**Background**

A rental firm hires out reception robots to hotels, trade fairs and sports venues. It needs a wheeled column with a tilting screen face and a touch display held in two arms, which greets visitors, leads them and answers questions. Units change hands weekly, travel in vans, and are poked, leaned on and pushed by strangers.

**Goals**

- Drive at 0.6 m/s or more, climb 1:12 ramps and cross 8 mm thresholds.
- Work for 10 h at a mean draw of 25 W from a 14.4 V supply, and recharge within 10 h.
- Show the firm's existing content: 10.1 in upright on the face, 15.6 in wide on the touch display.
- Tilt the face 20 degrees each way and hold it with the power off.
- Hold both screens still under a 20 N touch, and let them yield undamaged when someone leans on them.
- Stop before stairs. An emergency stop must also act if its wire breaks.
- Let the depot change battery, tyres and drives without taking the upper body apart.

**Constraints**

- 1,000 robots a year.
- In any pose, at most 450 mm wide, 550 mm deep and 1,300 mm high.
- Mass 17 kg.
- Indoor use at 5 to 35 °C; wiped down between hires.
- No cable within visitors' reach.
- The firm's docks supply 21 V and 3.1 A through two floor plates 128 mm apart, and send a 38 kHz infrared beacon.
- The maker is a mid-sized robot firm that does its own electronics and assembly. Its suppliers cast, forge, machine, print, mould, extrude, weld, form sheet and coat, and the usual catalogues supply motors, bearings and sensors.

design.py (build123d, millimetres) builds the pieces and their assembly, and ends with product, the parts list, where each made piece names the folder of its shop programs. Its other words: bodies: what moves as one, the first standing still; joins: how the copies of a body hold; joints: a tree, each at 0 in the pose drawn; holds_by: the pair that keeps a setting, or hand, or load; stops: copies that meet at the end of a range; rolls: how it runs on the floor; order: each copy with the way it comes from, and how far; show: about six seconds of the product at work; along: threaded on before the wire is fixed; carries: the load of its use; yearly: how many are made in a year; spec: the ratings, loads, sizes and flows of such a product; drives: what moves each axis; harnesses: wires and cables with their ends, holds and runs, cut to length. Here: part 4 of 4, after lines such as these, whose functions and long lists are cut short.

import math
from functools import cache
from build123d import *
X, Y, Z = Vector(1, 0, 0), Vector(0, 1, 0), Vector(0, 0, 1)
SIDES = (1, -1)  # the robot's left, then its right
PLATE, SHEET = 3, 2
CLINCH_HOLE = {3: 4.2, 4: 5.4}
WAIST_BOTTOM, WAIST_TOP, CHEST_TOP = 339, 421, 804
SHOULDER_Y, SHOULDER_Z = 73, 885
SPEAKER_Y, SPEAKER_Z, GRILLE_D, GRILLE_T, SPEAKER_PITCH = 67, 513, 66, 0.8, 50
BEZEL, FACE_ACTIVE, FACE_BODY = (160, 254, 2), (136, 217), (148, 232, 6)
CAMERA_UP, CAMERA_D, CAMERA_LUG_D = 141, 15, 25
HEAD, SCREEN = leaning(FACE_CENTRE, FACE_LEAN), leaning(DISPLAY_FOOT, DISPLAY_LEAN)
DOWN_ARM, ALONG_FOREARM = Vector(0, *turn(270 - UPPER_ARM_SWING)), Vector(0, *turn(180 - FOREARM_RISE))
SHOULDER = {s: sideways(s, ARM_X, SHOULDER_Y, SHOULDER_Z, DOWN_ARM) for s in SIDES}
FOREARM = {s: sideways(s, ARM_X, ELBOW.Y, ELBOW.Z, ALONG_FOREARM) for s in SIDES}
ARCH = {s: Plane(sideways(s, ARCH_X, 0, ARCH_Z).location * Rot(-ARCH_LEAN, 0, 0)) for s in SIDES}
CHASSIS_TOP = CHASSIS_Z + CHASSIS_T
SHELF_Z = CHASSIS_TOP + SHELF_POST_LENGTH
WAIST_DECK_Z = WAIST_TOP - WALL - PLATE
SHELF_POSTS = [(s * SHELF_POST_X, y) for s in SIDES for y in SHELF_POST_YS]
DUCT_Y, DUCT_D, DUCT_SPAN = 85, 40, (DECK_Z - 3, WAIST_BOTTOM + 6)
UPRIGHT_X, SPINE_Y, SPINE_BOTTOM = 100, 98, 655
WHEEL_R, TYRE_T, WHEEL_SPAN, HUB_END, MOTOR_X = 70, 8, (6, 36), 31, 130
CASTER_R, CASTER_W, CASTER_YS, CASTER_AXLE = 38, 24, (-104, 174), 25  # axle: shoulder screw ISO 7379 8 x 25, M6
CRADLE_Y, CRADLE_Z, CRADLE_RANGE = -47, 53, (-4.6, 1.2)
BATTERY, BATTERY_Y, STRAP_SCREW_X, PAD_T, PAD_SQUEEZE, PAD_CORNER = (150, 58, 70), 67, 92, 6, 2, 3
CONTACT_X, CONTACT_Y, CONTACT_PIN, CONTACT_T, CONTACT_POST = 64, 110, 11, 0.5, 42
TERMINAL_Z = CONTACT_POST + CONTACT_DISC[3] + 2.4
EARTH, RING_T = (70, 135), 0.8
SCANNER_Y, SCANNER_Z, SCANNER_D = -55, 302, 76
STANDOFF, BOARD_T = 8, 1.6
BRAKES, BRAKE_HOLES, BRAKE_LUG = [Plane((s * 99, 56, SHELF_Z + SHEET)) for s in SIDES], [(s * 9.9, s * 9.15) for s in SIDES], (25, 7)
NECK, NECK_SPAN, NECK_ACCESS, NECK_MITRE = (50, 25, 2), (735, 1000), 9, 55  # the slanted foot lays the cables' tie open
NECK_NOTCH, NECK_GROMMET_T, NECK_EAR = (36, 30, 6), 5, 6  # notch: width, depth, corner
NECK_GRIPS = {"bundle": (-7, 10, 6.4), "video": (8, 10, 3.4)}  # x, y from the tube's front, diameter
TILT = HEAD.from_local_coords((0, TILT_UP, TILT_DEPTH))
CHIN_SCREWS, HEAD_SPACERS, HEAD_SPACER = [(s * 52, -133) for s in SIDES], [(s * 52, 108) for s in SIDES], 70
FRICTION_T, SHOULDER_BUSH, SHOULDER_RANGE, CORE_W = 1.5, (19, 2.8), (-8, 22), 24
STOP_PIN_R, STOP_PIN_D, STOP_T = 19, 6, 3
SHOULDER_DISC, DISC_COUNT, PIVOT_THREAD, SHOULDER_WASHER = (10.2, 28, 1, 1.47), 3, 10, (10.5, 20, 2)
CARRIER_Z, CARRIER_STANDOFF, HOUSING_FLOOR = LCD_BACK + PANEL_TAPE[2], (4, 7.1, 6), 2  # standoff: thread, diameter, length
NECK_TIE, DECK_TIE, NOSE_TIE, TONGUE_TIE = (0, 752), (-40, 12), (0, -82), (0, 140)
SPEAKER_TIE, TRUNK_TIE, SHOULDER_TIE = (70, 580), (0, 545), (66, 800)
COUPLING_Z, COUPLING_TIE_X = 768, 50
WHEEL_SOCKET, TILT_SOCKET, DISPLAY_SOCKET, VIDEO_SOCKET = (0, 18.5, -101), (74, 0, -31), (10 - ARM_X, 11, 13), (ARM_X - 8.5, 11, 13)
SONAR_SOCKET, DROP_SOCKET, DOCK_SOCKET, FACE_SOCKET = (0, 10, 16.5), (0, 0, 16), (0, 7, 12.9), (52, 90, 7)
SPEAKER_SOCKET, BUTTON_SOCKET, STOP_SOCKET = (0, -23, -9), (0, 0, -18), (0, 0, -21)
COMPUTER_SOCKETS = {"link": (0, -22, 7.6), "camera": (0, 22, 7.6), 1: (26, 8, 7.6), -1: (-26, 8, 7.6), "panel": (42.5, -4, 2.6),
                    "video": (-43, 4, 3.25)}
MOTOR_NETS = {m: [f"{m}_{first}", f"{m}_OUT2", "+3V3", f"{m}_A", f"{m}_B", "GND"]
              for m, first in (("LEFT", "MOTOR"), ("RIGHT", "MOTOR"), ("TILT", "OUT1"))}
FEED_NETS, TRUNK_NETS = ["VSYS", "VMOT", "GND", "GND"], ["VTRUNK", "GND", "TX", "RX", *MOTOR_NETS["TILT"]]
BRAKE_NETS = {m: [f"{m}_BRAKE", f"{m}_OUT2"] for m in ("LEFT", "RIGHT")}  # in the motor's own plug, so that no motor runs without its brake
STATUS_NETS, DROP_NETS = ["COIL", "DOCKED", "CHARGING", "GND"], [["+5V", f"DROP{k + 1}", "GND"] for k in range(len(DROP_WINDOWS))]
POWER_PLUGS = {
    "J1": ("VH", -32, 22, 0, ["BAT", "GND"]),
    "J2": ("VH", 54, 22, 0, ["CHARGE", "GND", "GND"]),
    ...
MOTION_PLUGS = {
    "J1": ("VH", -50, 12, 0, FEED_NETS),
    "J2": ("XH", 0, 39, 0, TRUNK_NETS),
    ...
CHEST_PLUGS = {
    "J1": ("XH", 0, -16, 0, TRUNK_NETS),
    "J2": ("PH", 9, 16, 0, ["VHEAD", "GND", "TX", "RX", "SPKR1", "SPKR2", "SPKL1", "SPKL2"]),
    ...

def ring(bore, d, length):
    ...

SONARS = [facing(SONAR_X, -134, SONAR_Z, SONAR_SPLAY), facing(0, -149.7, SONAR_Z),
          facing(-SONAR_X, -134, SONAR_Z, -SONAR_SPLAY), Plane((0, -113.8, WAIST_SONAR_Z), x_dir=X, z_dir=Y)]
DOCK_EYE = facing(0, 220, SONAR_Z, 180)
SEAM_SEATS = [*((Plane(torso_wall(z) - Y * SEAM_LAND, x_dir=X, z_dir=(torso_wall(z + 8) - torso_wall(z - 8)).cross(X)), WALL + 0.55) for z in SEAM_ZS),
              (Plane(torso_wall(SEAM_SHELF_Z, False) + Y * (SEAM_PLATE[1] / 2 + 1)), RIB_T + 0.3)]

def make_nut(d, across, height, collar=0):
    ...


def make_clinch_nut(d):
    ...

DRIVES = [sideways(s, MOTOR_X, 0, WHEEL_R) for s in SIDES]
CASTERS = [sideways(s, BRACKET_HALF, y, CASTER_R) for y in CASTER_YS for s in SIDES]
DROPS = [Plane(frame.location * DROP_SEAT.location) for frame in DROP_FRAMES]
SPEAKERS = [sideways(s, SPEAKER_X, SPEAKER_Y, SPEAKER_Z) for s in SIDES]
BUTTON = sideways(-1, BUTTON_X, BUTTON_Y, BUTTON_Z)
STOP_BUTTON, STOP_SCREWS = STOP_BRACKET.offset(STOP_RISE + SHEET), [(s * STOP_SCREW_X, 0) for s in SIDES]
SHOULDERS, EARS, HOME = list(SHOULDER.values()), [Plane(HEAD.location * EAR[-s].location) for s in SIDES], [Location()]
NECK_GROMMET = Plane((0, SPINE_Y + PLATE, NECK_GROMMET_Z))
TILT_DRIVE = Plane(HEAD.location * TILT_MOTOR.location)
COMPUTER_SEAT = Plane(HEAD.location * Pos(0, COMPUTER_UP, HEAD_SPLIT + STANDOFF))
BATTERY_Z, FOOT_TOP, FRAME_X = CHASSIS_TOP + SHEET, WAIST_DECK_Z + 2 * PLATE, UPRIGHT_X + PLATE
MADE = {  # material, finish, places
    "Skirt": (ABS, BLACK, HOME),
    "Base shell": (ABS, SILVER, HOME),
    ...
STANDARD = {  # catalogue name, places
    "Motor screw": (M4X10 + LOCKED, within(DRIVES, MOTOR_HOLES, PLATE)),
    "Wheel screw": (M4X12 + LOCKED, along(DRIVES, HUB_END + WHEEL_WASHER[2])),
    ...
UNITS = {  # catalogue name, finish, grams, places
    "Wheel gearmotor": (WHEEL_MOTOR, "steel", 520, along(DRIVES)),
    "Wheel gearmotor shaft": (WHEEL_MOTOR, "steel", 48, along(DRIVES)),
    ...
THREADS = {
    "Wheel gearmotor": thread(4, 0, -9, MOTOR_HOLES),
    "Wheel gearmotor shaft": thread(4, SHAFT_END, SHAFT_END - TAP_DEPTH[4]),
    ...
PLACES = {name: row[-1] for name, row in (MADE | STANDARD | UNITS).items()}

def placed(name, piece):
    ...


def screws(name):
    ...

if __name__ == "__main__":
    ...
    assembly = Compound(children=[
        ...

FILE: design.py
        *screws("Head screw"),  # Head screw
        *placed("Caster nut", make_nut(6, 10, 5.2)),  # Caster nut
        *placed("Brake nut", make_clinch_nut(3)),  # Brake nut
        *placed("Shoulder washer", ring(*SHOULDER_WASHER)),  # Shoulder washer
        *placed("Shoulder nut", make_nut(PIVOT_THREAD, 16, 5)),  # Shoulder nut
        *placed("Shelf nut", make_nut(5, 8, 4.7, 1.5)),  # Shelf nut
        *placed("Stop bracket nut", make_clinch_nut(4)),  # Stop bracket nut
        *placed("Wrist nut", make_nut(4, 7, 3.2, 1.8)),  # Wrist nut
        *placed("Post nut", make_nut(5, 8, 4.7, 1.5)),  # Post nut
        *placed("Neck nut", make_clinch_nut(4)),  # Neck nut
        *placed("Contact nut", make_nut(3, 5.5, 2.4)),  # Contact nut
        *placed("Terminal nut", make_nut(3, 5.5, 2.4)),  # Terminal nut
        *placed("Stop pin", ring(0, STOP_PIN_D, 8)),  # Stop pin
        *placed("Base deck nut", make_clinch_nut(4)),  # Base deck nut
        *placed("Waist deck nut", make_clinch_nut(4)),  # Waist deck nut
        *placed("Spine nut", make_clinch_nut(4)),  # Spine nut
        *placed("Collar nut", make_clinch_nut(4)),  # Collar nut
        *placed("Hatch nut", make_clinch_nut(3)),  # Hatch nut
        *placed("Torso nut", make_clinch_nut(3)),  # Torso nut
        *placed("Head frame nut", make_clinch_nut(3)),  # Head frame nut
        *placed("Shelf standoff", ring(3, CLINCH_HOLE[3], STANDOFF)),  # Shelf standoff
        *placed("Spine standoff", ring(3, CLINCH_HOLE[3], STANDOFF)),  # Spine standoff

        *placed("Carrier standoff", ring(*CARRIER_STANDOFF)),  # Carrier standoff
        *placed("Computer standoff", ring(3, CLINCH_HOLE[3], STANDOFF)),  # Computer standoff
    ])


# ---------------------------------------------------------------- the product


def every(*names):
    """The copies of pieces; a name that already has its number stands for that copy."""
    return [c for n in names for c in ([f"{n}-{k + 1}" for k in range(len(PLACES[n]))] if n in PLACES else [n])]


def of_side(side, *names):
    """The copies on the left (0) or right (1) side."""
    return [c for n in names for c in every(n)[side * len(PLACES[n]) // 2:(side + 1) * len(PLACES[n]) // 2]]


def put(names, way=None, travel=30, **more):
    copies = every(*([names] if isinstance(names, str) else names))
    return {"put": copies, **({"from": way, "travel": travel} if way is not None else {}), **more}


def joined(names, host, how):
    return [[copy, host, how] for copy in every(*names)]


HANDS = ("left", "right")


def side_joins(k):
    hand, n = HANDS[k], k + 1
    return [
        *joined(of_side(k, "Spine nut", "Torso nut"), f"Upright {hand}-1", "press"),
        *joined(of_side(k, "Shoulder bush", "Stop pin"), f"Arm core-{n}", "press"),
        [f"Speaker gasket-{n}", f"Speaker-{n}", "glue"],  # self-adhesive
        [f"Speaker grille-{n}", f"Torso {hand}-1", "glue"],
        [f"Shoulder cap-{n}", f"Upper arm outer {hand}-1", "snap"],
        [f"Microphone-{n}", f"Ear grille-{n}", "glue"],
    ]


def drive_steps(k):
    out = X * SIDES[k]
    return [
        put(of_side(k, "Wheel gearmotor", "Wheel gearmotor shaft"), path=[out * -34, Z * 60]), put(of_side(k, "Motor screw"), out),
        put(of_side(k, "Hinge bush"), -out, 10), put(of_side(k, "Wheel key"), Z, 10),
    ]


def wheel_steps(k):
    out = X * SIDES[k]
    return [put(of_side(k, "Hinge screw"), out, 60), put(of_side(k, "Wheel hub", "Tyre"), out, 40),
            put(of_side(k, "Wheel washer"), out), put(of_side(k, "Wheel screw"), out)]


def caster_steps(k):
    """The front (0) or rear (1) pair."""
    out, steps = Y * -SIDES[k], [put(f"Caster bracket-{k + 1}")]
    for n, side in enumerate(SIDES, 2 * k + 1):
        steps += [{"group": f"caster {n}", "steps": [put(f"Caster axle-{n}"), put(f"Caster wheel-{n}", X * -side, 40)]},
                  put(f"@caster {n}", X * side), put(f"Caster nut-{n}", X * -side, 10)]
    return [{"group": f"caster pair {k}", "steps": steps}, put(f"@caster pair {k}", out), put(of_side(k, "Bracket screw"), out)]


def drop_steps(n):
    back = DROPS[n - 1].z_dir
    screws = [f"Sensor screw-{2 * n - k}" for k in (0, 1)]
    return [{"group": f"drop sensor {n}", "steps": [put(f"Sensor bracket-{n}"), put(f"Drop sensor-{n}", back), put(screws, -back)]},
            put(f"@drop sensor {n}", Z)]


def upright_steps(k):
    out = X * SIDES[k]
    return [
        {"group": f"upright {k}", "steps": [
            put(f"Upright {HANDS[k]}"), put(of_side(k, "Spine nut"), -Y, 10), put(of_side(k, "Torso nut"), -out, 10),
            put(of_side(k, "Stud grommet"), -Y, 15), put(f"Cable grommet-{k + 2}", -out, 15),
            put(of_side(k, "Shoulder pivot"), out), put(of_side(k, "Pivot screw"), -out)]},
        put(f"@upright {k}", Z),
    ]


def torso_steps(k):
    out = X * SIDES[k]
    seam = [put(screw, seat.z_dir, 12) for screw, (seat, _) in zip(of_side(k, "Seam screw"), SEAM_SEATS)]
    return [
        {"group": f"speaker {k}", "steps": [put(of_side(k, "Speaker")), put(of_side(k, "Speaker gasket"), out)]},
        {"group": f"flank {k}", "steps": [
            put(f"Torso {HANDS[k]}"), put(f"@speaker {k}", -out), put(of_side(k, "Speaker screw"), -out),
            put(of_side(k, "Speaker grille"), out), *([put("Power button", out), put("Button nut", -out)] if k else [put("Seam plate", -out), *seam])]},
        put(f"@flank {k}", out, 200), *(seam if k else []), put(of_side(k, "Torso screw", "Flank screw"), out, 40),
    ]


def arm_steps(k):
    out, hand = X * SIDES[k], HANDS[k]
    inner, outer = of_side(k, "Friction washer")
    return [
        {"group": f"arm {k}", "steps": [
            put(of_side(k, "Arm core")), put(of_side(k, "Shoulder bush"), -out), put(of_side(k, "Stop pin"), out),
            put(f"Upper arm inner {hand}", -out), put(of_side(k, "Core screw"), out)]},
        put(inner, out), put(f"@arm {k}", out, 80), put(outer, out),
        *(put(copy, out) for copy in of_side(k, "Stop plate", "Disc spring", "Shoulder washer", "Shoulder nut")),
    ]


def cover_steps(k):
    out, hand = X * SIDES[k], HANDS[k]
    return [
        put(f"Forearm inner {hand}", path=[out * -18, SCREEN.y_dir * -80]), put(of_side(k, "Forearm inner screw"), -out),
        put(f"Forearm outer {hand}", out, 40), put(of_side(k, "Forearm screw"), out, 40), put(of_side(k, "Hand screw"), -out),
        put(f"Upper arm outer {hand}", out, 40), put(of_side(k, "Upper arm screw"), out, 40),
        put(of_side(k, "Shoulder cap"), Plane(PLACES["Shoulder cap"][k]).z_dir),
    ]


BEHIND = HEAD.z_dir
ORDER = [
    # Scanner's deck and base shell, on the posts
    put("Base deck"), put("Base deck nut", -Z), put("Scanner shelf", -Z), put("Shelf screw", -Z), put("Laser scanner", Z),
    put("Scanner screw", -Z), put("Frame post", -Z), put("Slot post", Z),
    {"group": "base", "steps": [put("Base shell"), *(step for k, s in enumerate(SIDES) for step in (
        put(of_side(k, "Wheel cover"), ARCH[s].z_dir), put(of_side(k, "Wheel cover screw"), -ARCH[s].z_dir)))]},
    {"group": "slot floor", "steps": [put("Slot floor"), put("Cable duct", Z)]},
    put("@base", Z, 370), put("@slot floor", Z, 120), put("Base screw", Z),
    # Waist and spine
    {"group": "ceiling", "steps": [put("Slot ceiling"), *(step for n in (1, 2, 3, 4) for step in drop_steps(n)), put("Ceiling screw", -Z)]},
    put("@ceiling", Z, 110),
    {"group": "waist deck", "steps": [put("Waist deck"), put("Waist deck nut", -Z), put("Cable grommet-1", Z)]}, put("@waist deck", Z),
    {"group": "waist", "steps": [put("Waist"), put("Sonar-4", Y)]}, put("@waist", Z, 110), put("Waist screw", Z),
    *upright_steps(0), *upright_steps(1), put("Post nut", Z, 15),
    {"group": "stop", "steps": [put("Stop bracket"), put("Stop button", Y), put("Stop button nut", -Y)]},
    {"group": "spine", "steps": [put("Spine plate"), put("Collar nut", -Z), put("Spine standoff", Y), put(["Neck nut", "Stop bracket nut"], -Y),
                                 put("Neck tube", Y), put("Neck bolt", Y, 40), put("@stop", Y), put("Stop bracket screw", Y),
                                 put("Chest board", -Y), put("Chest board screw", -Y)]},
    put("@spine", Y, 80), put("Spine screw", Y), put("Collar", Z, 220), put("Collar screw", Z),
    # Head
    {"group": "cheek", "steps": [put("Tilt cheek"), put("Tilt bush-1", -X, 10)]},
    {"group": "tilt axle", "steps": [put("Tilt axle"), put("Clutch ring", X, 50)]},
    {"group": "clutch", "steps": [put("Clutch block"), put("@tilt axle", X, 60)]},
    {"group": "tilt unit", "steps": [
        put("Head frame"), put(["Head frame nut", "Computer standoff"], -BEHIND), put("Tilt bush-2", X, 10),
        # Two screws hold the motor finger-tight until the axle has centred it on the bush. All four are then tightened, with the
        # clutch block swung aside, before the pin goes in
        put(["Tilt gearmotor", "Tilt gearmotor shaft"], -X), put(every("Tilt motor screw")[:2], X, 12),
        put("@clutch", X, 70), put(every("Tilt motor screw")[2:], X, 12),
        put("Tilt pin", Z, 20), put("@cheek", X), put("Cheek screw", BEHIND),
        put("Neck plate", Y, 60), put("Clutch screw", Y)]},
    {"group": "head back", "steps": [put("Head back"), *(step for k, ear in enumerate(EARS) for step in (
        put(of_side(k, "Ear grille"), ear.z_dir), put(of_side(k, "Microphone"), -ear.z_dir, 10)))]},
    {"group": "head", "steps": [
        put("Head front"), put("Face tape", -BEHIND), put("Face display", -BEHIND), put("Face bezel", -BEHIND), put("Camera", BEHIND),
        put("@tilt unit", BEHIND), put("Head frame screw", BEHIND), put("Computer", BEHIND, 14), put("Computer screw", BEHIND),
        put("Head spacer", BEHIND), put("Neck grommet", path=[Y * -22, X * 120]),
        put("@head back", BEHIND, 120), put(["Head screw", "Chin screw"], BEHIND, 40)]},
    put("@head", Z, 200), put("Neck screw", Y),
    # Torso, arms and display
    *torso_steps(0), *torso_steps(1),
    *arm_steps(0), *arm_steps(1),
    {"group": "display", "steps": [put("Display carrier"), put("Carrier standoff", -SCREEN.z_dir), put("Panel tape", -SCREEN.z_dir),
                                   put("Touch display", -SCREEN.z_dir), put("Display housing", SCREEN.z_dir, 70), put("Display screw", SCREEN.z_dir)]},
    put("@display", -SCREEN.z_dir, 80), put(of_side(0, "Wrist screw"), -X), put(of_side(1, "Wrist screw"), X),
    put(of_side(0, "Wrist nut"), X), put(of_side(1, "Wrist nut"), -X),
    *cover_steps(0), *cover_steps(1),
    # The running gear is built and wired on the bench, and goes in from below
    {"group": "cradle", "steps": [put("Drive cradle"), *drive_steps(0), *drive_steps(1), put("Caster beam", -Y), put("Beam screw", -Y), *caster_steps(0)]},
    {"group": "strap", "steps": [put("Battery strap"), put("Battery pad", -Z, 90)]},
    {"group": "skirt", "steps": [
        put("Skirt"), put("Charge contact", -Z), put("Contact screw", -Z), put("Contact disc spring", Z), put("Contact nut", Z),
        *(put(f"Sonar-{k + 1}", path=[frame.z_dir * 8, Z * 60]) for k, frame in enumerate(SONARS[:3]))]},
    {"group": "shelf", "steps": [put("Board shelf"), put(["Shelf standoff", "Brake nut"], -Z), put("Hatch nut", -Y),
                                 put(["Motion board", "Power board", "Brake resistor"], Z), put(["Board screw", "Brake screw"], Z)]},
    {"group": "running gear", "steps": [
        put("Chassis"), *caster_steps(1),
        put("Hinge block", Z), put("Block screw", -Z), put("@cradle", Z, 80), *wheel_steps(0), *wheel_steps(1),
        put("Cradle buffer", Y), put("Guide pillar", Z, 90), put("Pillar screw", -Z),
        put("Battery tray", Z, 80), put("Battery", Z, 80), put("@strap", Z, 90), put("Strap screw", Z),
        put("Shelf post", Z, 80), put("Shelf post screw", -Z), put("@skirt", -Z, 90), put("Skirt screw", -Z),
        put("Dock receiver", path=[Y * -8, Z * 60]), put(["Terminal nut", "Earth screw"], Z),  # these close on the charge lead's rings
        put("@shelf", Z), put("Shelf nut", Z)]},
    put("@running gear", -Z, 260), put("Post screw", -Z),
    # The two service covers close it
    {"group": "chest", "steps": [put("Chest panel"), put("Ball stud", Y)]}, put("@chest", path=[Y * -80, Z * -115, Y * -200]),
    put("Service hatch", Y, 60), put("Hatch screw", Y),
]

# ---------------------------------------------------------------- wiring
# Supply rails
#   CHARGE  the dock's 21 V, 3.1 A: Charge lead. A fuse of 3 A and a diode lead 1.9 A to the charger on the power board, whose 2 A go to
#           the pack alone, up to 16.6 V; it reports full at 0.2 A, its timer ends the charge after 12 h, and it waits while the pack's
#           thermistor is outside 0 to 40 C. A fuse of 4 A and a second diode lead the robot's own 1.2 A to VSRC
#   BAT     battery, 12 to 16.8 V, 6.6 A: Battery lead, fuse 8 A
#   VSRC    the dock, or else BAT through an ideal diode, which parts the pack from all loads while the robot is docked
#   VSYS    VSRC behind the main switch, 2 A: Feed, to the motion board. The Power button closes it; a monitor opens it under 12 V
#           and lets it close again over 13.4 V, as on the dock
#   VSTOP   VSYS behind a fuse of 0.5 A, to both contacts of the Stop button. One (RUN) holds the motor switch on, the other (COIL) the
#           wheel relays, which on release close the motors through the Brake resistors. A broken or earthed wire cuts the drive,
#           but can't stop the robot on a ramp until there are wheel brakes
#   VMOT    VSYS behind the motor switch, 4.6 A: Feed, to the three motor bridges
#   VTRUNK  VSYS behind a fuse of 3 A, 1.4 A: Trunk; on the chest board it parts into VHEAD (2 A) and VDISP (1.5 A)
#   +5V     step-down converter on the motion board, 0.7 A: laser scanner, drop sensors; +3V3 from it, 0.15 A: controller, encoders, sonars
# Drives and inputs, all on the motion board
#   wheel motors: bridges U4, U5 on timer 3, relays K1, K2; their encoders: timers 4 and 2; by Wheel left and Wheel right
#   tilt motor and encoder: bridge U6 on timer 1 and two interrupt pins, by Trunk and Neck; its worm holds the head, so there is no
#   brake; the computer's accelerometer gives the encoder its zero, also after the clutch has slipped
#   laser scanner: a serial port and timer 1; sonars and dock receiver: an interrupt line each; drop sensors, stop and charger: polled
# The computer in the head reaches the motion board and the speakers by Neck, through the chest board, and the touch display by the
# two screened Video cables.


def board_end(board, ref, **more):
    return {"board": f"{board} board-1", "ref": ref, **more}


def unit_end(copy, by, frame, point, out, row=X, **more):
    """An end on a bought unit, given in the unit's frame."""
    out, row = (frame.from_local_coords(way) - frame.origin for way in (out, row))
    return {"on": copy, "by": by, "at": frame.from_local_coords(point), "out": out, "row": row, **more}


def tie(copy, point, way=Z, **more):
    return {"tie": copy, "at": point, "along": way, **more}


def post_tie(k, side, z):
    """A tie on one side of a shelf post."""
    return tie(f"Shelf post-{k + 1}", Vector(*SHELF_POSTS[k], z) + side * 10)


def ceiling_tape(x, d):
    return {"by": "tape", "on": "Slot ceiling-1", "at": (x, 15, WAIST_BOTTOM + SHEET + d / 2), "along": Y}


def wires(nets, size, colours, amps, a="a", b="b", first=1):
    return [[net, f"{a}.{first + k}", f"{b}.{1 + k}", f"{size} {colour}", load]
            for k, (net, colour, load) in enumerate(zip(nets, colours.split(), amps))]


def lead(name, after, a, b, holds, way, cores, cover="twisted"):
    """A harness from one plug to another."""
    return {"name": name, "after": after, "ends": {"a": a, "b": b}, "holds": holds,
            "runs": [{"via": ["a", *way, "b"], "cover": cover}], "wires": cores}


MOTOR_COLOURS, BOARDS_IN, MARKED = "red white blue green yellow black", "Shelf nut-4", "by its length and label"
ON_HEAD, BY_HATCH = {"after": "@head"}, {"after": "@running gear"}
VIDEO = {"kind": "USB-C cable, DisplayPort and USB 2, screened, flex", "d": 3.6, "from": "a", "to": "b", "amps": 0.1}


def head_points(*points):
    return [HEAD.from_local_coords(p) for p in points]


def up_duct(x, y):
    return [(x, DUCT_Y + y, z) for z in (DUCT_SPAN[0] - 15, DUCT_SPAN[1] + 12)]


def neck_grip(cable):
    x, y, _ = NECK_GRIPS[cable]
    return {"by": "Neck grommet-1", "at": NECK_GROMMET.from_local_coords((x, y, NECK_GROMMET_T / 2)), "along": Z}


def spacer_tie(k, d, depth):
    """A tie under one of the head's spacers."""
    x, y = HEAD_SPACERS[k]
    return tie(f"Head spacer-{k + 1}", *head_points((x, y - 3 - d / 2, depth)), BEHIND)


def coupling_tie(side, **more):
    return tie("Spine plate-1", (side * COUPLING_TIE_X, SPINE_Y - 2, COUPLING_Z), X, **more)


def coupling_end(side, mate):
    """One half of the pair at which the head's video cable plugs into the inline socket of the arm's."""
    return {"on": "Spine plate-1", "by": "USB-C", "at": (0, SPINE_Y - 3.5, COUPLING_Z), "out": X * side, "row": Z, "mates": mate, **ON_HEAD}


def down_arm(k, lengths):
    """The holds and the way of a cable from the upright, through the shoulder and the elbow, to the wrist."""
    s, core, fitted = SIDES[k], f"Arm core-{k + 1}", f"Shoulder nut-{k + 1}"

    def on(frame, x, y, z):
        return frame[s].from_local_coords((x, s * y, z))

    holds = {"shoulder": tie(f"Upright {HANDS[k]}-1", (s * (FRAME_X + 2.2), *SHOULDER_TIE)),
             "upper": tie(core, on(SHOULDER, 110, CORE_W / 2 + 2.2, 0), DOWN_ARM, after=fitted),
             "lower": tie(core, on(FOREARM, 70, 8, -3.7), ALONG_FOREARM, after=fitted)}
    return holds, [(s * 100, 48, 750), "shoulder", lengths[0], *((s * x, SHOULDER_Y, SHOULDER_Z - 24) for x in (119, 145)), on(SHOULDER, 75, 9, -6),
                   "upper", lengths[1], on(SHOULDER, 190, 8, -5), on(FOREARM, 0, 0, -6), on(FOREARM, 45, 10, -5),
                   "lower", lengths[2], on(FOREARM, 122, 10, -7)]


def side_leads(k):
    s, hand, n, motor, sonar = SIDES[k], HANDS[k], k + 1, HANDS[k].upper(), 2 * k
    return [
        {"name": f"Wheel {hand}", "after": BOARDS_IN,
         "ends": {"a": board_end("Motion", f"J{3 + k}", keyed=MARKED),
                  "b": unit_end(f"Wheel gearmotor-{n}", "JST XH 6", DRIVES[k], WHEEL_SOCKET, Y, keyed=MARKED),
                  **{lug: unit_end(f"Brake resistor-{n}", "solder", BRAKES[k], (0, way * BRAKE_LUG[0], BRAKE_LUG[1]), Z)
                     for lug, way in (("near", -1), ("far", 1))}},
         "holds": {"t": post_tie(2 * k, Y, 135)},
         "runs": [{"via": ["a", 155, (s * 88, -12, 224), (s * 104, -12, 185), "t", 150, (s * 85, -50, 108), (s * 45, -14, 128), "b"], "cover": "braid"},
                  ["a", 80, (s * 85, 12, 228), "near"], ["a", 130, (s * 88, 35, 234), "far"]],
         "wires": [[net, f"a.{pin}", f"{lug}.1", "AWG22 silicone brown", 0.3] for pin, net, lug in zip((1, 2), BRAKE_NETS[motor], ("near", "far"))]
         + wires(MOTOR_NETS[motor], "AWG22 silicone", MOTOR_COLOURS, [2.1, 2.1, 0.02, 0.01, 0.01, 0.02], first=3)},
        lead(f"Sonar {hand}", BOARDS_IN, board_end("Motion", f"J{5 + sonar}", keyed=MARKED),
             unit_end(f"Sonar-{sonar + 1}", "JST PH 4", SONARS[sonar], SONAR_SOCKET, Y), {"t": post_tie(2 * k, X * -s, 125)},
             [150, (s * 40, -60, 212), (s * 80, -74, 178), "t", 80, (s * 88, -98, 100)],
             wires(MOTION_PLUGS[f"J{5 + sonar}"][-1], "AWG26", "red yellow white black", [0.02] * 4)),
        lead(f"Speaker {hand}", "@spine", board_end("Chest", f"J{5 + k}", keyed=MARKED),
             unit_end(f"Speaker-{n}", "JST PH 2", SPEAKERS[k], SPEAKER_SOCKET, -Z),
             {"t": tie(f"Upright {hand}-1", (s * (UPRIGHT_X - 1.5), *SPEAKER_TIE))},
             [130, (s * 55, 62, 650), "t", 150, (s * 70, 58, 535), (s * 65, 58, 495)],
             wires(CHEST_PLUGS[f"J{5 + k}"][-1], "AWG26", "red black", [0.5] * 2)),
        lead(f"Microphone {hand}", "Head spacer-2", unit_end("Computer-1", "JST PH 2", COMPUTER_SEAT, COMPUTER_SOCKETS[-s], Z, keyed=MARKED),
             unit_end(f"Microphone-{n}", "lead", EARS[k], (0, 0, -GRILLE_T - 5), -Z), {},
             [120, *head_points((-s * 24, 100, 70), (-s * 42, 88, 88))], wires(["MIC", "GND"], "AWG28", "red black", [0.01] * 2)),
    ]


PANEL_SOCKET = COMPUTER_SOCKETS["panel"]
(SUPPLY_HOLDS, SUPPLY_WAY), (VIDEO_HOLDS, VIDEO_WAY) = down_arm(0, (200, 220, 120)), down_arm(1, (200, 220, 105))
HARNESSES = [
    # In the running gear
    {"name": "Battery lead", "after": BOARDS_IN,
     "ends": {"a": board_end("Power", "J1"), "c": board_end("Power", "J6"),
              "b": unit_end("Battery-1", "lead", Plane.XY, (-40, BATTERY_Y + BATTERY[1] / 2, 100), Y)},
     "holds": {"t": post_tie(3, Y, 145)},
     "runs": [{"via": ["a", 165, (-42, 122, 230), (-85, 142, 195), "t"], "cover": "twisted"},
              {"via": ["c", 130, (-58, 122, 216), (-88, 134, 188), "t"], "cover": "twisted"},
              {"via": ["t", 125, (-90, 132, 108), (-55, 128, 100), "b"], "cover": "sleeve"}],
     "wires": wires(["BAT", "GND"], "AWG18 silicone", "red black", [6.6] * 2)
     + [["NTC", "c.1", "b.3", "AWG26 silicone white", 0.01], ["GND", "c.2", "b.4", "AWG26 silicone grey", 0.01]]},
    {"name": "Charge lead", "after": "Dock receiver-1",
     "ends": {"a": board_end("Power", "J2", after="@shelf"),
              "frame": unit_end("Earth screw-1", "ring M4", Plane.XY, (*EARTH, CHASSIS_TOP), Y, Z),
              **{pole: unit_end(copy, "ring M3", Plane.XY, (s * CONTACT_X, CONTACT_Y, TERMINAL_Z), -X * s, Z)
                 for pole, copy, s in zip(("plus", "minus"), every("Contact screw"), SIDES)}},
     "holds": {"t": post_tie(1, Y, 120), "y": {"at": (40, 114, 78), "along": X}},
     "runs": [{"via": ["a", 180, (58, 124, 228), (80, 148, 175), "t", 100, (88, 130, 86), "y"], "cover": "twisted"},
              ["y", 60, (22, 111, 62), "plus"], ["y", 105, "minus"], ["t", 135, (94, 150, 82), (76, 172, 56), "frame"]],
     "wires": [["CHARGE", "a.1", "plus.1", "AWG20 silicone red", 3.1], ["GND", "a.3", "minus.1", "AWG20 silicone black", 3.1],
               ["GND", "a.2", "frame.1", "AWG20 silicone green", 0.01]]},
    lead("Feed", BOARDS_IN, board_end("Power", "J5"), board_end("Motion", "J1"), {}, [105, (-39, 32, 240)],
         wires(FEED_NETS, "AWG18 silicone", "red orange black black", [2, 4.6, 3.3, 3.3]), "ties"),
    lead("Status lead", BOARDS_IN, board_end("Power", "J7"), board_end("Motion", "J10"), {}, [90, (70, 40, 228)],
         wires(STATUS_NETS, "AWG26", "orange yellow green black", [0.08, 0.01, 0.01, 0.08]), "sleeve"),
    *side_leads(0), *side_leads(1),
    lead("Sonar middle", BOARDS_IN, board_end("Motion", "J6", keyed=MARKED), unit_end("Sonar-2", "JST PH 4", SONARS[1], SONAR_SOCKET, Y),
         {"t": tie("Board shelf-1", (*NOSE_TIE, SHELF_Z + SHEET + 1.2), Y)}, [56, (0, -56, 208), "t", 140, (0, -112, 155)],
         wires(MOTION_PLUGS["J6"][-1], "AWG26", "red yellow white black", [0.02] * 4)),
    lead("Dock receiver", BOARDS_IN, board_end("Motion", "J11"), unit_end("Dock receiver-1", "JST PH 3", DOCK_EYE, DOCK_SOCKET, Y),
         {"t": tie("Board shelf-1", (*TONGUE_TIE, SHELF_Z + SHEET + 1.2), Y)},
         [150, (42, 62, 222), (12, 115, 204), "t", 185, (28, 172, 180), (10, 198, 110)],
         wires(MOTION_PLUGS["J11"][-1], "AWG26", "red white black", [0.01] * 3)),
    # From the body down to the running gear
    lead("Scanner lead", "Scanner screw-4", board_end("Motion", "J12", **BY_HATCH),
         unit_end("Laser scanner-1", "lead", Plane.XY, (0, SCANNER_Y + SCANNER_D / 2, SCANNER_Z + 6), Y), {}, [145, (-15, 20, 280)],
         wires(MOTION_PLUGS["J12"][-1], "AWG26", "red yellow green blue black", [0.4, 0.01, 0.01, 0.01, 0.4]), "sleeve"),
    lead("Sonar waist", "@ceiling", board_end("Motion", "J8", keyed=MARKED, **BY_HATCH), unit_end("Sonar-4", "JST PH 4", SONARS[3], SONAR_SOCKET, Y),
         {"t": ceiling_tape(14, 3)}, [260, *up_duct(6, -10), "t", 155, (30, -35, 372), (6, -80, 356)],
         wires(MOTION_PLUGS["J8"][-1], "AWG26", "red yellow white black", [0.02] * 4)),
    {"name": "Drop sensors", "after": "@ceiling",
     "ends": {"a": board_end("Motion", "J9", **BY_HATCH),
              **{f"d{k}": unit_end(f"Drop sensor-{k + 1}", "JST PH 3", frame, DROP_SOCKET, Z, keyed=MARKED) for k, frame in enumerate(DROPS)}},
     "holds": {"t": ceiling_tape(-4, 7)},
     "runs": [{"via": ["a", 295, (-55, 35, 262), *up_duct(-5, -9), "t"], "cover": "braid"},
              ["t", 140, (45, -35, 385), "d0"], ["t", 125, (-45, -35, 378), "d1"], ["t", 160, (45, 80, 380), "d2"], ["t", 160, (-48, 80, 380), "d3"]],
     "wires": [[net, f"a.{3 * k + pin}", f"d{k}.{pin}", f"AWG26 {colour}", 0.07]
               for k, nets in enumerate(DROP_NETS) for pin, net, colour in zip((1, 2, 3), nets, ("red", "white", "black"))]},
    lead("Power button", "@waist deck", board_end("Power", "J3", **BY_HATCH), unit_end("Power button-1", "JST PH 2", BUTTON, BUTTON_SOCKET, -Z),
         {"t": tie("Waist deck-1", (*DECK_TIE, WAIST_DECK_Z + PLATE + 2), Y)},
         [315, *up_duct(-12, 2), (-14, 65, 428), "t", 140, (-45, -20, 440), (-60, 5, 462)],
         wires(POWER_PLUGS["J3"][-1], "AWG26", "orange black", [0.01] * 2), "sleeve"),
    lead("Stop button", "Stop button nut-1", board_end("Power", "J4", **BY_HATCH),
         unit_end("Stop button-1", "JST PH 4", STOP_BUTTON, STOP_SOCKET, -Z),
         {"t": tie("Upright left-1", (UPRIGHT_X - 2.5, *TRUNK_TIE), after="@spine")},
         [425, *up_duct(12, 2), (12, 80, 430), (75, 15, 495), "t", 240, (55, 50, 590), (4, 108, 635)],
         wires(POWER_PLUGS["J4"][-1], "AWG26", "red orange white brown", [0.08, 0.08, 0.01, 0.01]), "yellow sleeve"),
    lead("Trunk", "@spine", board_end("Motion", "J2", **BY_HATCH), board_end("Chest", "J1"),
         {"t": tie("Upright right-1", (3.5 - UPRIGHT_X, *TRUNK_TIE))},
         [450, *up_duct(0, 8), (-4, 82, 430), (-75, 15, 495), "t", 205, (-30, 40, 655)],
         wires(TRUNK_NETS, "AWG22", "red black violet grey " + MOTOR_COLOURS, [1.4, 1.4, 0.01, 0.01, 0.4, 0.4, 0.02, 0.01, 0.01, 0.02]), "braid"),
    # Head, neck and arms
    {"name": "Neck", "after": "Neck grommet-1",
     "ends": {"a": board_end("Chest", "J2", **ON_HEAD), "c": board_end("Chest", "J3", **ON_HEAD),
              "b": unit_end("Computer-1", "JST PH 8", COMPUTER_SEAT, COMPUTER_SOCKETS["link"], Z),
              "d": unit_end("Tilt gearmotor-1", "JST PH 6", TILT_DRIVE, TILT_SOCKET, -Z, Y)},
     "holds": {"y": {"at": (0, 86, NECK_SPAN[0] - 16), "along": Y},
               "low": tie("Neck tube-1", (0, SPINE_Y + PLATE + NECK[2] + 3.5, NECK_TIE[1]), **ON_HEAD),
               "grip": neck_grip("bundle"), "high": spacer_tie(0, 6, 60)},
     "runs": [["a", 65, (6, 60, 712), "y"], ["c", 65, (-10, 60, 712), "y"],
              {"via": ["y", 47, "low", 224, "grip", 164, *head_points((12, 52, 48), (26, 88, 68), (44, 101, 73)), "high"], "cover": "braid"},
              ["high", 90, *head_points((40, 92, 44), (14, 80, 46)), "b"],
              ["high", 145, *head_points((60, 90, 42), (72, 45, 40), (78, 10, 36)), "d"]],
     "wires": wires(CHEST_PLUGS["J2"][-1], "AWG26 silicone", "red black violet grey brown orange blue yellow", [0.8, 0.8, 0.01, 0.01, *[0.5] * 4])
     + wires(MOTOR_NETS["TILT"], "AWG26 silicone", MOTOR_COLOURS, [0.4, 0.4, 0.02, 0.01, 0.01, 0.02], "c", "d")},
    {"name": "Video head", "after": "Neck grommet-1", "cables": [VIDEO],
     "ends": {"a": coupling_end(1, "Video arm.a"),
              "b": unit_end("Computer-1", "USB-C", COMPUTER_SEAT, COMPUTER_SOCKETS["video"], -X, Y, exit=BEHIND)},
     "holds": {"low": coupling_tie(1, **ON_HEAD), "grip": neck_grip("video"), "high": spacer_tie(1, VIDEO["d"], 56)},
     "runs": [["a", 30, "low", 410, (70, 84, 745), (42, 82, 722), (16, 100, 721), (12, 117, 760),
               "grip", 175, *head_points((-8, 52, 50), (-18, 90, 72), (-42, 102, 76)), "high", 31, "b"]]},
    {"name": "Video arm", "after": "@spine", "cables": [VIDEO],
     "ends": {"a": coupling_end(-1, "Video head.a"), "b": unit_end("Touch display-1", "USB-C", SCREEN, VIDEO_SOCKET, Z, Y, after="@display")},
     "holds": {"t": coupling_tie(-1), **VIDEO_HOLDS}, "runs": [["a", 30, "t", 140, (-74, 72, 748), *VIDEO_WAY, "b"]]},
    lead("Display supply", "@spine", board_end("Chest", "J4"), unit_end("Touch display-1", "JST PH 2", SCREEN, DISPLAY_SOCKET, Z, Y, after="@display"),
         SUPPLY_HOLDS, [165, (60, 52, 715), *SUPPLY_WAY], wires(CHEST_PLUGS["J4"][-1], "AWG24 silicone", "red black", [0.6] * 2), "sleeve"),
    lead("Camera lead", "Head spacer-2", unit_end("Computer-1", "JST PH 4", COMPUTER_SEAT, COMPUTER_SOCKETS["camera"], Z),
         unit_end("Camera-1", "lead", HEAD, (0, CAMERA_UP, 14), Z), {}, [62, *head_points((0, 134, 26), (0, 126, 44))],
         wires(["+5V", "CAM_N", "CAM_P", "GND"], "AWG28", "red white green black", [0.2, 0.01, 0.01, 0.2])),
    {"name": "Face flex", "after": "Head frame screw-4", "holds": {},
     "ends": {"a": unit_end("Computer-1", "FFC 30", COMPUTER_SEAT, PANEL_SOCKET, X, Y, after="Computer screw-4"),
              "b": unit_end("Face display-1", "FFC 30", HEAD.offset(BEZEL[2]), FACE_SOCKET, X, Y)},
     "runs": [["a", 42, *head_points((64, FACE_SOCKET[1], 16)), "b"]],
     "cables": [{"kind": "FFC 30-way 0.5 pitch", "from": "a", "to": "b", "amps": 0.3}]},
]

WHEEL_PARTS = ("Wheel gearmotor shaft", "Wheel key", "Wheel hub", "Tyre", "Wheel washer", "Wheel screw")
CORNERS = [(f"{end}{hand}", body) for end, body in (("", "cradle"), ("rear ", "frame")) for hand in HANDS]

PIECES = {
    **{name: {"folder": name.lower().replace(" ", "_"), "material": material, "finish": finish} for name, (material, finish, _) in MADE.items()},
    **{name: {"bought": size} for name, (size, _) in STANDARD.items()},
    **{name: {"bought": unit, "finish": finish, "grams": grams} for name, (unit, finish, grams, _) in UNITS.items()},
}
for name, listed in THREADS.items():
    PIECES[name]["threads"] = listed
for name in ("Base screw", "Collar screw", "Neck screw", "Flank screw", "Upper arm screw", "Forearm screw", "Forearm inner screw", "Hand screw"):
    PIECES[name]["finish"] = "blackened steel"
for name in ("Stud grommet", "Cable grommet"):
    PIECES[name]["material"] = "rubber"
for name in ("Clutch ring", "Charge contact"):
    PIECES[name]["flexible"] = True

product = {
    "name": "Two-screen reception robot",
    "yearly": 1000,
    "pieces": PIECES,
    "bodies": {
        "frame": ["Chassis-1"],
        **{f"{hand} wheel": of_side(k, *WHEEL_PARTS) for k, hand in enumerate(HANDS)},
        "cradle": every("Drive cradle", "Hinge bush", "Wheel gearmotor", "Motor screw", "Caster beam", "Beam screw")
        + of_side(0, "Caster bracket", "Bracket screw", "Caster axle", "Caster nut"),
        **{f"{corner} caster wheel": [f"Caster wheel-{k + 1}"] for k, (corner, _) in enumerate(CORNERS)},
        "head": every("Head frame", "Head front", "Head back", "Face bezel", "Face tape", "Face display", "Ear grille", "Microphone", "Camera",
                      "Computer", "Computer standoff", "Computer screw", "Tilt bush", "Tilt gearmotor", "Tilt motor screw",
                      "Tilt cheek", "Cheek screw", "Head frame screw", "Head frame nut", "Head spacer", "Head screw", "Chin screw"),
        "arms": every("Arm core", "Shoulder bush", "Stop pin", "Shoulder cap", "Core screw", "Upper arm screw", "Forearm screw",
                      "Forearm inner screw", "Hand screw", "Wrist screw", "Wrist nut", "Display carrier", "Display housing", "Touch display",
                      "Display screw", "Carrier standoff", "Panel tape",
                      *(f"{part} {half} {hand}" for part in ("Upper arm", "Forearm") for half in ("inner", "outer") for hand in HANDS)),
    },
    "joins": [
        *side_joins(0), *side_joins(1),
        *([stud, grommet, "snap"] for stud, grommet in zip(every("Ball stud"), every("Stud grommet"))),
        *joined(["Hinge bush"], "Drive cradle-1", "press"),
        *joined(["Tilt axle", "Clutch block"], "Clutch ring-1", "press"),
        *joined(["Tilt axle", "Tilt gearmotor shaft"], "Tilt pin-1", "press"),
        *joined(["Panel tape"], "Display carrier-1", "glue"), *joined(["Panel tape"], "Touch display-1", "glue"),
        # Clinch nuts and standoffs are pressed in until the sheet flows into their undercut
        *joined(["Shelf standoff", "Hatch nut", "Brake nut"], "Board shelf-1", "press"),
        *joined(["Base deck nut"], "Base deck-1", "press"),
        *joined(["Waist deck nut"], "Waist deck-1", "press"),
        *joined(["Collar nut", "Neck nut", "Stop bracket nut", "Spine standoff"], "Spine plate-1", "press"),
        *joined(["Carrier standoff"], "Display carrier-1", "press"),
        *joined(["Head frame nut", "Computer standoff", "Tilt bush-2"], "Head frame-1", "press"),
        *joined(["Tilt bush-1"], "Tilt cheek-1", "press"),
        *joined(["Sonar-1", "Sonar-2", "Sonar-3", "Dock receiver"], "Skirt-1", "glue"),
        *joined(["Battery pad"], "Battery strap-1", "glue"),  # self-adhesive
        *joined(["Sonar-4"], "Waist-1", "glue"),
        *joined(["Cable duct"], "Slot floor-1", "glue"),
        *joined(["Face bezel", "Camera"], "Head front-1", "glue"),
        *joined(["Face display"], "Face bezel-1", "glue"),  # both on double-sided tape
        *joined(["Face display", "Head front"], "Face tape-1", "glue"),
        *joined(["Ear grille"], "Head back-1", "glue"),
    ],
    "joints": [
        {"name": "suspension", "type": "hinge", "on": "frame", "moves": "cradle", "at": [0, CRADLE_Y, CRADLE_Z], "axis": X, "range": list(CRADLE_RANGE)},
        *({"name": f"{hand} wheel", "type": "hinge", "on": "cradle", "moves": f"{hand} wheel",
           "at": drive.from_local_coords((0, 0, sum(WHEEL_SPAN) / 2)), "axis": X} for hand, drive in zip(HANDS, DRIVES)),
        {"name": "head tilt", "type": "hinge", "on": "frame", "moves": "head", "at": TILT, "axis": X, "range": [-25, 25]},
        {"name": "shoulders", "type": "hinge", "on": "frame", "moves": "arms", "at": [0, SHOULDER_Y, SHOULDER_Z], "axis": X,
         "range": list(SHOULDER_RANGE), "holds_by": ["Friction washer-2", "Arm core-1"]},
        *({"name": f"{corner} caster wheel", "type": "hinge", "on": body, "moves": f"{corner} caster wheel",
           "at": axle.offset(CASTER_AXLE / 2).origin, "axis": X} for (corner, body), axle in zip(CORNERS, CASTERS)),
    ],
    "stops": [
        *({"joint": "shoulders", "at": end, "between": ["Stop pin-1", "Stop plate-1"]} for end in SHOULDER_RANGE),
        {"joint": "suspension", "at": CRADLE_RANGE[0], "between": ["Drive cradle-1", "Cradle buffer-1"]},
        {"joint": "suspension", "at": CRADLE_RANGE[1], "between": ["Drive cradle-1", "Guide pillar-1"]},
    ],
    "drives": [  # a wheel's peak is what its bridge's limit of 2.9 A gives, the head's what 0.64 A gives
        *({"joint": f"{hand} wheel", "by": of_side(k, "Wheel gearmotor", "Wheel gearmotor shaft"), "rated": 1.5, "peak": 2, "speed": 600}
          for k, hand in enumerate(HANDS)),
        {"joint": "head tilt", "by": ["Tilt gearmotor shaft-1", "Tilt gearmotor-1"], "rated": 1.5, "peak": 2, "speed": 36},
    ],
    "rolls": {"along": -Y, "wheels": [["left wheel", "Tyre-1"], ["right wheel", "Tyre-2"],
                                      *([f"{corner} caster wheel", f"Caster wheel-{k + 1}"] for k, (corner, _) in enumerate(CORNERS))]},
    "harnesses": HARNESSES,
    "order": ORDER,
    "show": [
        {"move": {"roll": 400}, "seconds": 2},
        {"light": True, "move": {"head tilt": 22}, "seconds": 1},
        {"move": {"head tilt": -15}, "seconds": 1.2},
        {"move": {"shoulders": 18, "head tilt": 0}, "seconds": 1},  # the shoulders are set by hand
        {"move": {"shoulders": 0, "roll": 0}, "seconds": 2},
    ],
    "carries": [{"on": ["Touch display-1"], "newtons": 20, "way": SCREEN.z_dir}],
    "spec": {"size": [400, 480, 1150], "grams": 17000, "volts": 14.4, "watts": 25, "run_hours": 10},
}
